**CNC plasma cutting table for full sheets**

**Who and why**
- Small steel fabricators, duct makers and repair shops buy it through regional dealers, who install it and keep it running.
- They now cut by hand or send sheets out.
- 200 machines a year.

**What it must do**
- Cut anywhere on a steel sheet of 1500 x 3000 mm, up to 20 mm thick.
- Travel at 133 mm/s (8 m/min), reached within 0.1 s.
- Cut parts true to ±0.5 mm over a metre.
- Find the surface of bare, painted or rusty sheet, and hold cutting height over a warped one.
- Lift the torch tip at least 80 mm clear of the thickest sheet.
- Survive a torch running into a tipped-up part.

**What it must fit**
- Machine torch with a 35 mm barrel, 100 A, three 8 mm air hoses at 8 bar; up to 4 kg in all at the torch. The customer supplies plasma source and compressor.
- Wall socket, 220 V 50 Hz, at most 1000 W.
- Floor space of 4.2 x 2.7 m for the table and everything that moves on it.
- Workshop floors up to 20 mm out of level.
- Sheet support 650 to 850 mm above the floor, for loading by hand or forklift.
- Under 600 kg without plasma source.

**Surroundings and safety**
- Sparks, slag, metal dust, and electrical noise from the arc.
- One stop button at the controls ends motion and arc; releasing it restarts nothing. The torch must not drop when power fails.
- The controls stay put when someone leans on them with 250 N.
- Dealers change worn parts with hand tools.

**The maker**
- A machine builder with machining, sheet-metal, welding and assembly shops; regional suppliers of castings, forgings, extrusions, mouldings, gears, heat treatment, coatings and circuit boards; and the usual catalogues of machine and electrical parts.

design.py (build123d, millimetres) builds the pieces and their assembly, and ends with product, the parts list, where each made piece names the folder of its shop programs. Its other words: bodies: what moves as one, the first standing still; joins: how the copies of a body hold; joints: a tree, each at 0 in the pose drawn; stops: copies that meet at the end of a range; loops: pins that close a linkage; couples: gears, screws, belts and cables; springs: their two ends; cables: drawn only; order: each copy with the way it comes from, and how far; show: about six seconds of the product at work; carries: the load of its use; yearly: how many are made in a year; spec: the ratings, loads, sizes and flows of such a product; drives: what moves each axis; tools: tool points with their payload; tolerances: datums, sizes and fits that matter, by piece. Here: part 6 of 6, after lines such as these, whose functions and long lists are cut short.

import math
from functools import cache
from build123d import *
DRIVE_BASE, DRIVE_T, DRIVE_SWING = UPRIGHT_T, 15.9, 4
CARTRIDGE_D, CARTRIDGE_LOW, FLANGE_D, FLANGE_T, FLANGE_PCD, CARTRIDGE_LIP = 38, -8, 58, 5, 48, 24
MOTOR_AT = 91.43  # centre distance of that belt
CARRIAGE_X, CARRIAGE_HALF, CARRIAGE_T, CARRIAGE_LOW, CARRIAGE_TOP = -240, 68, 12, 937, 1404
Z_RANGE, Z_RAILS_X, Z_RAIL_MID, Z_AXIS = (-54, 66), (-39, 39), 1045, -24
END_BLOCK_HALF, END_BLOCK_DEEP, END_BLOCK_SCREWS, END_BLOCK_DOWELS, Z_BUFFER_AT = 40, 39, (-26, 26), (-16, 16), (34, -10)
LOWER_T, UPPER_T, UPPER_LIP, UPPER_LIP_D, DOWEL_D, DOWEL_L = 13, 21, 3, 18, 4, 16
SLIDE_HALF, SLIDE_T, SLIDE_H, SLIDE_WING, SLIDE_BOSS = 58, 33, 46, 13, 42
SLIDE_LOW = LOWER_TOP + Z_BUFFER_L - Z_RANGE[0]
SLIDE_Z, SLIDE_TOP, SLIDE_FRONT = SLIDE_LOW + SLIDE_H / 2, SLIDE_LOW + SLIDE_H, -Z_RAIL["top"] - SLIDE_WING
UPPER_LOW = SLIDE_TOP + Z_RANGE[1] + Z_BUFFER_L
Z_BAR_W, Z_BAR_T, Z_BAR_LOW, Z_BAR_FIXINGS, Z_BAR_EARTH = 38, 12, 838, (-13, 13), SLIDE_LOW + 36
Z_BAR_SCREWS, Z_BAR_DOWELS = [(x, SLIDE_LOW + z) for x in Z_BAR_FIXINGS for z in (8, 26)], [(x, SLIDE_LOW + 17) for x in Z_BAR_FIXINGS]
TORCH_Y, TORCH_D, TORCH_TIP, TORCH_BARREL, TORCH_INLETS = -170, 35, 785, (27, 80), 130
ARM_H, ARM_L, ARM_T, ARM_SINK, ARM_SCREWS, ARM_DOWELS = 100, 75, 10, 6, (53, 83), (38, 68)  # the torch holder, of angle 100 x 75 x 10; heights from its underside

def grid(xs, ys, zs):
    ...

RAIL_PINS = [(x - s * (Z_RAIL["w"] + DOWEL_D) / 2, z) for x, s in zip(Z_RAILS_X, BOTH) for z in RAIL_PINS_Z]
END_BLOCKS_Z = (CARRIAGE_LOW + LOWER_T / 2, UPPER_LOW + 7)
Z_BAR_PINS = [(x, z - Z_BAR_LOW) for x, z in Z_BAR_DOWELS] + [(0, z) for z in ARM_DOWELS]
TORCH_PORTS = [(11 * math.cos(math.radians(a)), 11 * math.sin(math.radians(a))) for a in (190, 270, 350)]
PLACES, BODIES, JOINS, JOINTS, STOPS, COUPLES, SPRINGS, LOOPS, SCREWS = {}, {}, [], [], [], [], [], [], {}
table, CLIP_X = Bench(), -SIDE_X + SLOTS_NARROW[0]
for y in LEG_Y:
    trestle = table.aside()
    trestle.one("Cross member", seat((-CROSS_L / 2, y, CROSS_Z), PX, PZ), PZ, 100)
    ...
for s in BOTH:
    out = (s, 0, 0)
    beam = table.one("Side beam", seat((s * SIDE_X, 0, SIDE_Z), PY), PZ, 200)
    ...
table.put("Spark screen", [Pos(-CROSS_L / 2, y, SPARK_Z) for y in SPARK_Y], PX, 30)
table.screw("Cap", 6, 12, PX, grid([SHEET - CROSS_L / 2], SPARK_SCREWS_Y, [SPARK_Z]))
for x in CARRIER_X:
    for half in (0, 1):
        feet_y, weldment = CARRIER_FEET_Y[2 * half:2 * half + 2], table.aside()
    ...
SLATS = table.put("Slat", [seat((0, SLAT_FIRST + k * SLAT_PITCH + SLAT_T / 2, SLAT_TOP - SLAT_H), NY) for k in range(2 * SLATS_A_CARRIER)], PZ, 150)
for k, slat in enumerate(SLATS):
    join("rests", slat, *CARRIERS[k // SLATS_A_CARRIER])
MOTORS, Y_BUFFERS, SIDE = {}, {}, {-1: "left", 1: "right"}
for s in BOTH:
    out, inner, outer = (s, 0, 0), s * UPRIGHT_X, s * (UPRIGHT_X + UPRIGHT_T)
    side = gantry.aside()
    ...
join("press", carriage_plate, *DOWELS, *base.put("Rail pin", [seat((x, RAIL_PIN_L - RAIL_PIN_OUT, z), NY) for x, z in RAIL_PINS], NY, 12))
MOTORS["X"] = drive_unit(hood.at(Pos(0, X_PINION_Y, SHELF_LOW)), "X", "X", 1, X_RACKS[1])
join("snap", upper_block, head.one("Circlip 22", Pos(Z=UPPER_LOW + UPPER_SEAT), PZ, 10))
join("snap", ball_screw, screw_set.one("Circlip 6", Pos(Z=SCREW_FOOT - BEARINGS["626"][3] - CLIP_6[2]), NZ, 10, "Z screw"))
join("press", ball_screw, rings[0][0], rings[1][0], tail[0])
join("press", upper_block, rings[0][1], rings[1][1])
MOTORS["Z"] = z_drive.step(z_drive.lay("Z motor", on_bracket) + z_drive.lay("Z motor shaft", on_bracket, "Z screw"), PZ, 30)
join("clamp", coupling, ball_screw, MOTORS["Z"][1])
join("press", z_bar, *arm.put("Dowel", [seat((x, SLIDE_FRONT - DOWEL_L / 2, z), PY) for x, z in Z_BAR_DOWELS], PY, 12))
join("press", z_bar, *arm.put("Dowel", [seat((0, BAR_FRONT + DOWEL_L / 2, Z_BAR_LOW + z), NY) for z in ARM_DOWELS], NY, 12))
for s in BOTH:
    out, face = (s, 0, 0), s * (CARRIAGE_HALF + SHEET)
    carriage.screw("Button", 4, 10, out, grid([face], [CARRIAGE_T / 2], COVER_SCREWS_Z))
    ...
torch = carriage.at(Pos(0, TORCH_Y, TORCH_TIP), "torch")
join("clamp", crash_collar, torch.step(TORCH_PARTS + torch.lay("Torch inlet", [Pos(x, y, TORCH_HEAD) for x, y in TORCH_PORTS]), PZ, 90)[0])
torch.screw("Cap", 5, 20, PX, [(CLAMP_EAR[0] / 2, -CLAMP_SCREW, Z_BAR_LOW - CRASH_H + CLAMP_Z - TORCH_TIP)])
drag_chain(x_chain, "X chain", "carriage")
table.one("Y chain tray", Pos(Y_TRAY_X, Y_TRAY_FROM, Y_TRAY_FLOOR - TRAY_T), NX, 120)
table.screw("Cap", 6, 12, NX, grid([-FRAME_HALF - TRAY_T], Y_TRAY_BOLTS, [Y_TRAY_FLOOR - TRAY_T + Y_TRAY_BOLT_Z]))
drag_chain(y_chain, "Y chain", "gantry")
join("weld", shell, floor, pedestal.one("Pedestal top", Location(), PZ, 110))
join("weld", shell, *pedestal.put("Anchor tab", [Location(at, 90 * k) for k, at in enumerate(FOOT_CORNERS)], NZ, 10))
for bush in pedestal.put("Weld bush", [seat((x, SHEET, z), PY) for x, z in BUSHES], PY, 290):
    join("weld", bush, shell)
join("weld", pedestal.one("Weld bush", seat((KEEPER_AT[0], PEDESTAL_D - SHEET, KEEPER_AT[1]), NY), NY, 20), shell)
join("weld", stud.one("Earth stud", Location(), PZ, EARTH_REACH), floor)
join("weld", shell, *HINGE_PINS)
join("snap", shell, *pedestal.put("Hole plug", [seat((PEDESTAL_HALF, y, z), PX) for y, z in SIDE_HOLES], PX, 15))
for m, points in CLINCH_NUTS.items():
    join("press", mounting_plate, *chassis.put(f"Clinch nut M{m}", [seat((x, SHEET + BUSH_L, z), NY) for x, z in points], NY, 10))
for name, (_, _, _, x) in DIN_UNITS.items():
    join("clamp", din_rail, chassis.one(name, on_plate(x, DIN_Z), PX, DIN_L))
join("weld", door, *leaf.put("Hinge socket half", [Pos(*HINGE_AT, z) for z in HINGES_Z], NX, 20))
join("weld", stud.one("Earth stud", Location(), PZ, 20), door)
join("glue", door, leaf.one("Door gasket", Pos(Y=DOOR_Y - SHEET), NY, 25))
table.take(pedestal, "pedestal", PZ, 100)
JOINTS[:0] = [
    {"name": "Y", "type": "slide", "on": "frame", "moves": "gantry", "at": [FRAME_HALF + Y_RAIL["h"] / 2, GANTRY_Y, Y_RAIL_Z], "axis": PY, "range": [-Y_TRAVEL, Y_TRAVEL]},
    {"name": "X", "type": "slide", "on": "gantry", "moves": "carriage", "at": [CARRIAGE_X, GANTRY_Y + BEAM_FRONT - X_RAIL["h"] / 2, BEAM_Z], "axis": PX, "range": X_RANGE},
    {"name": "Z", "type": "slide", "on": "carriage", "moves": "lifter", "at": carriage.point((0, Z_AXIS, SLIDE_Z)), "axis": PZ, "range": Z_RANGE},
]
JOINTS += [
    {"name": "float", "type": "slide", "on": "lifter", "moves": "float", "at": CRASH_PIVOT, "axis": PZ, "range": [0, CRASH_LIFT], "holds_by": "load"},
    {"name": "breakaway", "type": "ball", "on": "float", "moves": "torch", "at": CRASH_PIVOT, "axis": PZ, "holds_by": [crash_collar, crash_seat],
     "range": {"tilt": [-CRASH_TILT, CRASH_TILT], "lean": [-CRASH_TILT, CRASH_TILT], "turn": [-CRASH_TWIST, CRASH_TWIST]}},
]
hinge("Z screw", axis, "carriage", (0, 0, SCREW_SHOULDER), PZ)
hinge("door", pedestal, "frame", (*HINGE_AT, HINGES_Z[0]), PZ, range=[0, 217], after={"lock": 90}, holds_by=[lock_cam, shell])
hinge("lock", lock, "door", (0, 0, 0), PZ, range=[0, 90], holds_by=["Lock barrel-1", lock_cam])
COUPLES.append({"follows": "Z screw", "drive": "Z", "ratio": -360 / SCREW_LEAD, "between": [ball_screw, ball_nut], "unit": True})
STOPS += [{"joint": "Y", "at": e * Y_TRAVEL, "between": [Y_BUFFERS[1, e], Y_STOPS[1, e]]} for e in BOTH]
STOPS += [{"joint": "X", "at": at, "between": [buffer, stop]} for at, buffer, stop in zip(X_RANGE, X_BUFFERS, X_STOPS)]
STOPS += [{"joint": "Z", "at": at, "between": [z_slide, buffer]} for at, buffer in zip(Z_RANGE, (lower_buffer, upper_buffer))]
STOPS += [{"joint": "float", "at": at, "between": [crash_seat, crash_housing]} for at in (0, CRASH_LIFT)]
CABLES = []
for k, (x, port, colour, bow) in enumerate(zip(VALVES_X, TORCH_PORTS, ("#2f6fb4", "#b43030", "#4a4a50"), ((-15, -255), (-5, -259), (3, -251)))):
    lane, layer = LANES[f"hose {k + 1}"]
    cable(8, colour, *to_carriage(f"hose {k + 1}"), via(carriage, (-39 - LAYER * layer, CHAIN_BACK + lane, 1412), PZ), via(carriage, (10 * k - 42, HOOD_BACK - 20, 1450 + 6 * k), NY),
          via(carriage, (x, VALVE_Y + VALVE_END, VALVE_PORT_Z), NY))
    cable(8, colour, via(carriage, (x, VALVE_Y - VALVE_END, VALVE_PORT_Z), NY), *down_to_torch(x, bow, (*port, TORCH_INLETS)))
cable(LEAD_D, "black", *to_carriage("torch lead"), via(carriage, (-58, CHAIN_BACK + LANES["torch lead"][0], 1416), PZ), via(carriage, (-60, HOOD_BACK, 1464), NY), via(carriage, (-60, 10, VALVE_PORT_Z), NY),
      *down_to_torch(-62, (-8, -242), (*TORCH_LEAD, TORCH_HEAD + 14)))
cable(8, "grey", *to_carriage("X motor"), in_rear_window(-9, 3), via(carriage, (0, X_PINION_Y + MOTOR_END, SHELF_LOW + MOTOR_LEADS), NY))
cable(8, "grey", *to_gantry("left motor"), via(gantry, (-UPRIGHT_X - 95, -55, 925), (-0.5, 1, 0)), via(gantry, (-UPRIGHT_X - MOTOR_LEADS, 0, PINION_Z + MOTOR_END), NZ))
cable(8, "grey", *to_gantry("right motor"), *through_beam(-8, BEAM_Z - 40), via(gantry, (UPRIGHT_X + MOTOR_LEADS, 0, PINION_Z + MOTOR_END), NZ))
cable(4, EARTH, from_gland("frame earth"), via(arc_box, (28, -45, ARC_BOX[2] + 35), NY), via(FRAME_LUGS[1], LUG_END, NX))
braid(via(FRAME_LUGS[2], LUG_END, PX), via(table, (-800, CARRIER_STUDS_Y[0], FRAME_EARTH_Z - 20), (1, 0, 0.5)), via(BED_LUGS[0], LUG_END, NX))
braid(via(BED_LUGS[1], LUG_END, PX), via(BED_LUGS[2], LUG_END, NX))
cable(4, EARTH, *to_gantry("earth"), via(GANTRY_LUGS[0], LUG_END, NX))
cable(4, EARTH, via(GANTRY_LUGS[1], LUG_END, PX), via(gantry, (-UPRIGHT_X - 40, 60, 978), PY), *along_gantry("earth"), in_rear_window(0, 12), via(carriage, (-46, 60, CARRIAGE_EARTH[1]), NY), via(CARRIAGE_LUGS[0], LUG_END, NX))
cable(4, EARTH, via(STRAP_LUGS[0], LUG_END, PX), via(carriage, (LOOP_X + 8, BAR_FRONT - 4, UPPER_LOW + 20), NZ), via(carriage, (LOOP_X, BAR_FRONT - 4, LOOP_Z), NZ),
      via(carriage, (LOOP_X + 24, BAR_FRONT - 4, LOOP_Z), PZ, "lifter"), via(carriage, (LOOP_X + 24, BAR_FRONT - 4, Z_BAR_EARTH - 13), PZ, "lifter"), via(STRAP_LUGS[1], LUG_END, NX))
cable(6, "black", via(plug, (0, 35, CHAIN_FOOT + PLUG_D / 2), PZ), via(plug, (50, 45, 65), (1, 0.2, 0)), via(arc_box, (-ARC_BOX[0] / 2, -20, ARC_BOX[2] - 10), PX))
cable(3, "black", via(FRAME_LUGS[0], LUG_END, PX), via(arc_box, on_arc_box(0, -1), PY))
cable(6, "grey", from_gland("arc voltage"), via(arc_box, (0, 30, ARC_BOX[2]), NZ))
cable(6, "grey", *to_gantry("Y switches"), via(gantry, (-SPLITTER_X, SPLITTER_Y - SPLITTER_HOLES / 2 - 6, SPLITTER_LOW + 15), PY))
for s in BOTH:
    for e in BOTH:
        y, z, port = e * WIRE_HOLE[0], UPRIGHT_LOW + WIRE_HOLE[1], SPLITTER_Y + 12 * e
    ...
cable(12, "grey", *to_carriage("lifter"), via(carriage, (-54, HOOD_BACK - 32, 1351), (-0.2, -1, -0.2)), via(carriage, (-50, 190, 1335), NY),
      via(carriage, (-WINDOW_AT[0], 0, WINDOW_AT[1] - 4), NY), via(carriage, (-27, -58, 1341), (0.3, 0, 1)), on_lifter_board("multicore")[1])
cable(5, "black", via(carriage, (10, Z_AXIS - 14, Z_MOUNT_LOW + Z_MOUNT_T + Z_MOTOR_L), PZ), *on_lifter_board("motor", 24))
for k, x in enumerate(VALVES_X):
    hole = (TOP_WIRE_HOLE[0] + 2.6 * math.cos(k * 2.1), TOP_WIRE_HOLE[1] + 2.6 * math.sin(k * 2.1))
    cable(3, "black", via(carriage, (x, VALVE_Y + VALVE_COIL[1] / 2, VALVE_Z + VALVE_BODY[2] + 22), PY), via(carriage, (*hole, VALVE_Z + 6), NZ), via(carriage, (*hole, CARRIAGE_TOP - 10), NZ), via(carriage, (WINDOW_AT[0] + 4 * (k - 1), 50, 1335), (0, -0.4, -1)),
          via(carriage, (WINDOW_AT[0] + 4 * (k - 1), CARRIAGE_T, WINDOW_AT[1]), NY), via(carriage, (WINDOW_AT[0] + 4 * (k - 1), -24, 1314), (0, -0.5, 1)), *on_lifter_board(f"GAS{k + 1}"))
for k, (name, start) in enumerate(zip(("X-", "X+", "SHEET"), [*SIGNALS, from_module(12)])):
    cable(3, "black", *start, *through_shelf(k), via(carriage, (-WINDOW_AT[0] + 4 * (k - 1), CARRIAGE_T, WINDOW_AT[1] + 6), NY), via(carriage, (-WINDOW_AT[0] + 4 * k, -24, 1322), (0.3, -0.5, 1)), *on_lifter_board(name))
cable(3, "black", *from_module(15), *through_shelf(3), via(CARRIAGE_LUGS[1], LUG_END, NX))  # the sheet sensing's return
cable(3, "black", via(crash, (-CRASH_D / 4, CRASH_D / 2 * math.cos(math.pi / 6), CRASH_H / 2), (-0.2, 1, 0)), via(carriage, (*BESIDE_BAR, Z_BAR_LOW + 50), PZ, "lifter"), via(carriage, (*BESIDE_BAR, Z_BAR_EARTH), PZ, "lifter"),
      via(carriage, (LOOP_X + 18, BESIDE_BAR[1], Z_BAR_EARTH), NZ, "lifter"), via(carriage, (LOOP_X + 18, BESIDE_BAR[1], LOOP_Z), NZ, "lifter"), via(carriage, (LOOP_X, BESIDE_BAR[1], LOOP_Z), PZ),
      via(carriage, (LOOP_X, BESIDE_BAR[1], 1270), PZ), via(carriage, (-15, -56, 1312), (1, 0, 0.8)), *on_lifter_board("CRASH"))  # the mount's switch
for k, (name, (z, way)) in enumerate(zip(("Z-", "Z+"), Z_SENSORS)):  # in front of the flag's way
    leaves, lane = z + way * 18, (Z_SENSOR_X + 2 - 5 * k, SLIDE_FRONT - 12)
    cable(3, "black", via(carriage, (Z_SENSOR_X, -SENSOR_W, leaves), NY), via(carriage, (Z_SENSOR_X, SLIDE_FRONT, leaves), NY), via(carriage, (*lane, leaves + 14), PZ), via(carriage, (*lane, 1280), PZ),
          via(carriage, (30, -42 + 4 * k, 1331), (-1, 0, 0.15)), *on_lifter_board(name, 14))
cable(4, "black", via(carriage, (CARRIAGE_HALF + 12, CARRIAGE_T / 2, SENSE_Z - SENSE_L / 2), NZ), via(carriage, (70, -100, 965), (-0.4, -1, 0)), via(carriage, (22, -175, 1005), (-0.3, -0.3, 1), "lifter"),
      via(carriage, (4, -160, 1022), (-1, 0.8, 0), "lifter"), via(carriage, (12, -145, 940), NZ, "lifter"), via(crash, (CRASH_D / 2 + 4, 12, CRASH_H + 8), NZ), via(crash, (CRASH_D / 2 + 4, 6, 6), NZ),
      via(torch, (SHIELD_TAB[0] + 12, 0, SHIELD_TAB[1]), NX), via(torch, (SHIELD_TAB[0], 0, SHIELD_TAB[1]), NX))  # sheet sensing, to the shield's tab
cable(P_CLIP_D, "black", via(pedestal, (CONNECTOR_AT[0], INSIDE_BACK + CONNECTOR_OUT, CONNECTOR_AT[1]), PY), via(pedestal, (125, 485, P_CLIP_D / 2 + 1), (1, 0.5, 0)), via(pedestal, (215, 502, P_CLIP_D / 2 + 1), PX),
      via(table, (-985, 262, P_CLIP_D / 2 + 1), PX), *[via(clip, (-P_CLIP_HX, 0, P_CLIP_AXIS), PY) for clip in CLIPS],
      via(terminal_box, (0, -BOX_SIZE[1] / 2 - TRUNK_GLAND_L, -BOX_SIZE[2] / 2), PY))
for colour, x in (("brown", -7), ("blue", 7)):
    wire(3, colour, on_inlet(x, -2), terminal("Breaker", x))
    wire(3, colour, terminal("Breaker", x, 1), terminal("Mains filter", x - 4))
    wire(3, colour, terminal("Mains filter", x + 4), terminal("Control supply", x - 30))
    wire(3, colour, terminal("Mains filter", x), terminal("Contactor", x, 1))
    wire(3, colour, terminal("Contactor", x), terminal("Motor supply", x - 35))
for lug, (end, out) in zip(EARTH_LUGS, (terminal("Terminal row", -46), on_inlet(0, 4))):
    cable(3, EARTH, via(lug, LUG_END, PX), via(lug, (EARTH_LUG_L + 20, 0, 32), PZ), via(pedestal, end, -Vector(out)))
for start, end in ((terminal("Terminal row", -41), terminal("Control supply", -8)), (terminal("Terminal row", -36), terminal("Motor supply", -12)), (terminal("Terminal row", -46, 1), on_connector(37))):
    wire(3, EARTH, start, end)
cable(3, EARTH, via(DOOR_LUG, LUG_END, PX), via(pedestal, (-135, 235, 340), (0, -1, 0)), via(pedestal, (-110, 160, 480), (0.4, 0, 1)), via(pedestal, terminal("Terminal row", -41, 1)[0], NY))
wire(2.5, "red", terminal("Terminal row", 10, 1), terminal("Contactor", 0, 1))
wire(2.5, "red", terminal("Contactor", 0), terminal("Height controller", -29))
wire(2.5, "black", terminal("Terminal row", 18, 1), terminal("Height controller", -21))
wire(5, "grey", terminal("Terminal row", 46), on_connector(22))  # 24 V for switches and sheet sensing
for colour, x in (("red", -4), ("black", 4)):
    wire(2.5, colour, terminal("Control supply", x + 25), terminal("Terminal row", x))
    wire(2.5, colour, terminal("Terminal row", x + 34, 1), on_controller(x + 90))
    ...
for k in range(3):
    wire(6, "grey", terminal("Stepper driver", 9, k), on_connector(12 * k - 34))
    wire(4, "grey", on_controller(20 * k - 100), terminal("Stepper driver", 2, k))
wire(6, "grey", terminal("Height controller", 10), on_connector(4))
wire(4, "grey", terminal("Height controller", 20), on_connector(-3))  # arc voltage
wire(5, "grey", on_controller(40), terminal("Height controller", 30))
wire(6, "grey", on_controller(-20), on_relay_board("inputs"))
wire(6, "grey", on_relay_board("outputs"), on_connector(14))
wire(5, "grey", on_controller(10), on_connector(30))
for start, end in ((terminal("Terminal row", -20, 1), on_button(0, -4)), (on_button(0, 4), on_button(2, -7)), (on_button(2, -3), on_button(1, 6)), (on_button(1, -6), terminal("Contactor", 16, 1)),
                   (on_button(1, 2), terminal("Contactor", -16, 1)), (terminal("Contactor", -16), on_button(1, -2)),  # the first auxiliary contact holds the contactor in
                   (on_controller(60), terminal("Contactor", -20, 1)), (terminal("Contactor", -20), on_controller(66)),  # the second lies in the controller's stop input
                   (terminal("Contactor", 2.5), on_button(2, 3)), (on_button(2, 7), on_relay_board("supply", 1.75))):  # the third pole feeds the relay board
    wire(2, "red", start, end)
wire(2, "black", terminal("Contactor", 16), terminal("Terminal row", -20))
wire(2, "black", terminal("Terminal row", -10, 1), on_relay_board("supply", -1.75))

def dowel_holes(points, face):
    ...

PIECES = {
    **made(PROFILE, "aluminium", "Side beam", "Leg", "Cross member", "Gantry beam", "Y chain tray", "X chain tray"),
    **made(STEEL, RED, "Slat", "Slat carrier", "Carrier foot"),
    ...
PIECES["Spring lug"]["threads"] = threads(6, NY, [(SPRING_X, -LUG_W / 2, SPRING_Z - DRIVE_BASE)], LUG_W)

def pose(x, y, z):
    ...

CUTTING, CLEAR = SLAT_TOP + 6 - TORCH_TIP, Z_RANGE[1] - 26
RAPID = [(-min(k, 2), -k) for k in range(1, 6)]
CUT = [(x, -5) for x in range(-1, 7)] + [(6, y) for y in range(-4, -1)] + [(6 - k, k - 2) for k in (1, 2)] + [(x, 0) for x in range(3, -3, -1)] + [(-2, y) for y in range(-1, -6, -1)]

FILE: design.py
SHOW = [{"move": pose(0, 0, CLEAR), "seconds": 0.3}, *[{"move": pose(x, y, CLEAR), "seconds": 0.12, "steady": True} for x, y in RAPID], {"move": pose(*RAPID[-1], CUTTING), "seconds": 0.5},
        *[{"move": pose(x, y, CUTTING), "seconds": 0.18, "steady": True} for x, y in CUT], {"move": pose(*CUT[-1], CLEAR), "seconds": 0.4}]

# Air comes from the source, which filters and gates it, through the torch's plug, the hoses and the valves; only its last stretch, through the torch, is named here
FLOWS = [{"of": "air", "bar": 8, "in": torch.point((*port, TORCH_INLETS - 2)), "out": torch.point((0, 0, 0.7)), "bore": 1.5} for port in TORCH_PORTS]
RACK_DRIVE = {"rated": 190, "peak": 360, "speed": 133}  # half and all of 1.9 N m, times 3, on a radius of 15

product = {
    "name": "CNC plasma cutting table, 1500 x 3000",
    "yearly": 200,
    "pieces": PIECES,
    "bodies": BODIES,
    "joins": JOINS,
    "joints": JOINTS,
    "stops": STOPS,
    "loops": LOOPS,
    "couples": COUPLES,
    "springs": SPRINGS,
    "drives": [{"joint": "Y", "by": MOTORS[-1], **RACK_DRIVE}, {"joint": "Y", "by": MOTORS[1], **RACK_DRIVE}, {"joint": "X", "by": MOTORS["X"], **RACK_DRIVE},
               {"joint": "Z", "by": MOTORS["Z"], "rated": 250, "peak": 300, "speed": 50, "brake": True}],  # at a current limit of 1 A
    "tools": [{"on": "Torch shield-1", "at": torch.point((0, 0, 0)), "payload_kg": 4}],
    # Supply: 220 V 6 A from the inlet through breaker and filter to the control supply (24 V 4.5 A), and through the contactor to the motor supply (48 V 7.3 A).
    # 48 V: three stepper drivers (4.2 A peak) for the motors (2.8 A), each through the trunk and a shielded 4 x 0.75 cable of its own.
    # 24 V, always on: controller (0.6 A), fan (0.13 A), sensors (0.1 A).
    # 24 V through the contactor's third pole: the height controller, which drives the Z motor (1 A) and its brake (0.2 A), and, through the stop button's second contact as well, the relay board (0.7 A).
    # Key switch, stop button and start button lie in the coil circuit of the contactor, which holds itself in. Stop or key takes the power from motors, torch start and valves, and the brake falls in; only the start button brings it back.
    # The contactor's second auxiliary contact lies in the controller's stop input: when it opens, the controller ends the program and drops torch and gas, and it cuts again only after homing and a new start.
    # The shielded lifter cable (18 x 0.5) brings Z motor, brake, three valves (0.2 A each, from the relay board), X and Z switches, sheet sensing and the torch mount's switch to the lifter board.
    # The four Y switches meet in the splitter, whose shielded cable goes to the controller's inputs. Each group of cores in the trunk has a shield of its own.
    # The sheet is found by contact: module, shield, sheet, bare slat tips, carriers, braid, earth wire, module. Under paint or rust the torch lifts in its mount instead, and the mount's switch gives the height. In a cut that switch stops axes and arc.
    # The torch's plug goes into the plasma source. The lead (16 mm2 and a pilot core) and three hoses run from it through both chains, and pass no box. The source's own work lead is clamped to the sheet.
    # The plug's control pins go to the divider: electrode, arc OK and torch start. Through the trunk, the arc voltage (100:1, against the bed) goes to the height controller, which closes the Z loop on it,
    # arc OK to the controller, which waits for it and stops without it, and the torch start to a contact on the relay board. The controller opens the valves before that contact, and shuts them after the source's post-flow.
    # Earth: inlet, floor stud, terminal row; from there both supplies, the door, and through the trunk the terminal box, frame and bed, gantry, carriage and Z bar.
    "cables": CABLES,
    "tolerances": {"Drive plate": {"general": "ISO 2768-mK", "datums": [[0, MOTOR_AT, 0], [CARTRIDGE_D / 2, 0, DRIVE_T / 2]],
                                   "features": [{"at": [0, MOTOR_AT, DRIVE_T], "place": 0.03}, {"at": [CARTRIDGE_D / 2, 0, DRIVE_T / 2], "size": "H7"}]},
                   "Carriage plate": dowel_holes([(x, CARRIAGE_T / 2, z - CARRIAGE_LOW) for x, z in [(x, z) for x in END_BLOCK_DOWELS for z in END_BLOCKS_Z] + RAIL_PINS], (0, 0, SLIDE_H)),
                   "Z slide": dowel_holes([(x, SLIDE_FRONT - Z_AXIS + DOWEL_L / 4, z - SLIDE_LOW) for x, z in Z_BAR_DOWELS], (0, SLIDE_FRONT - Z_AXIS, SLIDE_H / 2)),
                   "Z bar": dowel_holes([(x, -Z_BAR_T / 2, z) for x, z in Z_BAR_PINS], (0, 0, ARM_H)),
                   "Torch holder": dowel_holes(grid([0], [ARM_T / 2], ARM_DOWELS), (0, 0, ARM_T)),
                   **{name: dowel_holes(grid(END_BLOCK_DOWELS, [-Z_AXIS - DOWEL_L / 4], [z]), (0, -Z_AXIS, z))
                      for name, z in (("Lower bearing block", END_BLOCKS_Z[0] - CARRIAGE_LOW), ("Upper bearing block", END_BLOCKS_Z[1] - UPPER_LOW))}},
    "order": table.steps,
    "show": SHOW,
    "carries": [{"on": SLATS, "newtons": 6940}],  # a steel sheet of 1500 x 3000 x 20
    "spec": {"grams": 480000, "volts": 220, "watts": 1000, "flows": FLOWS},
}
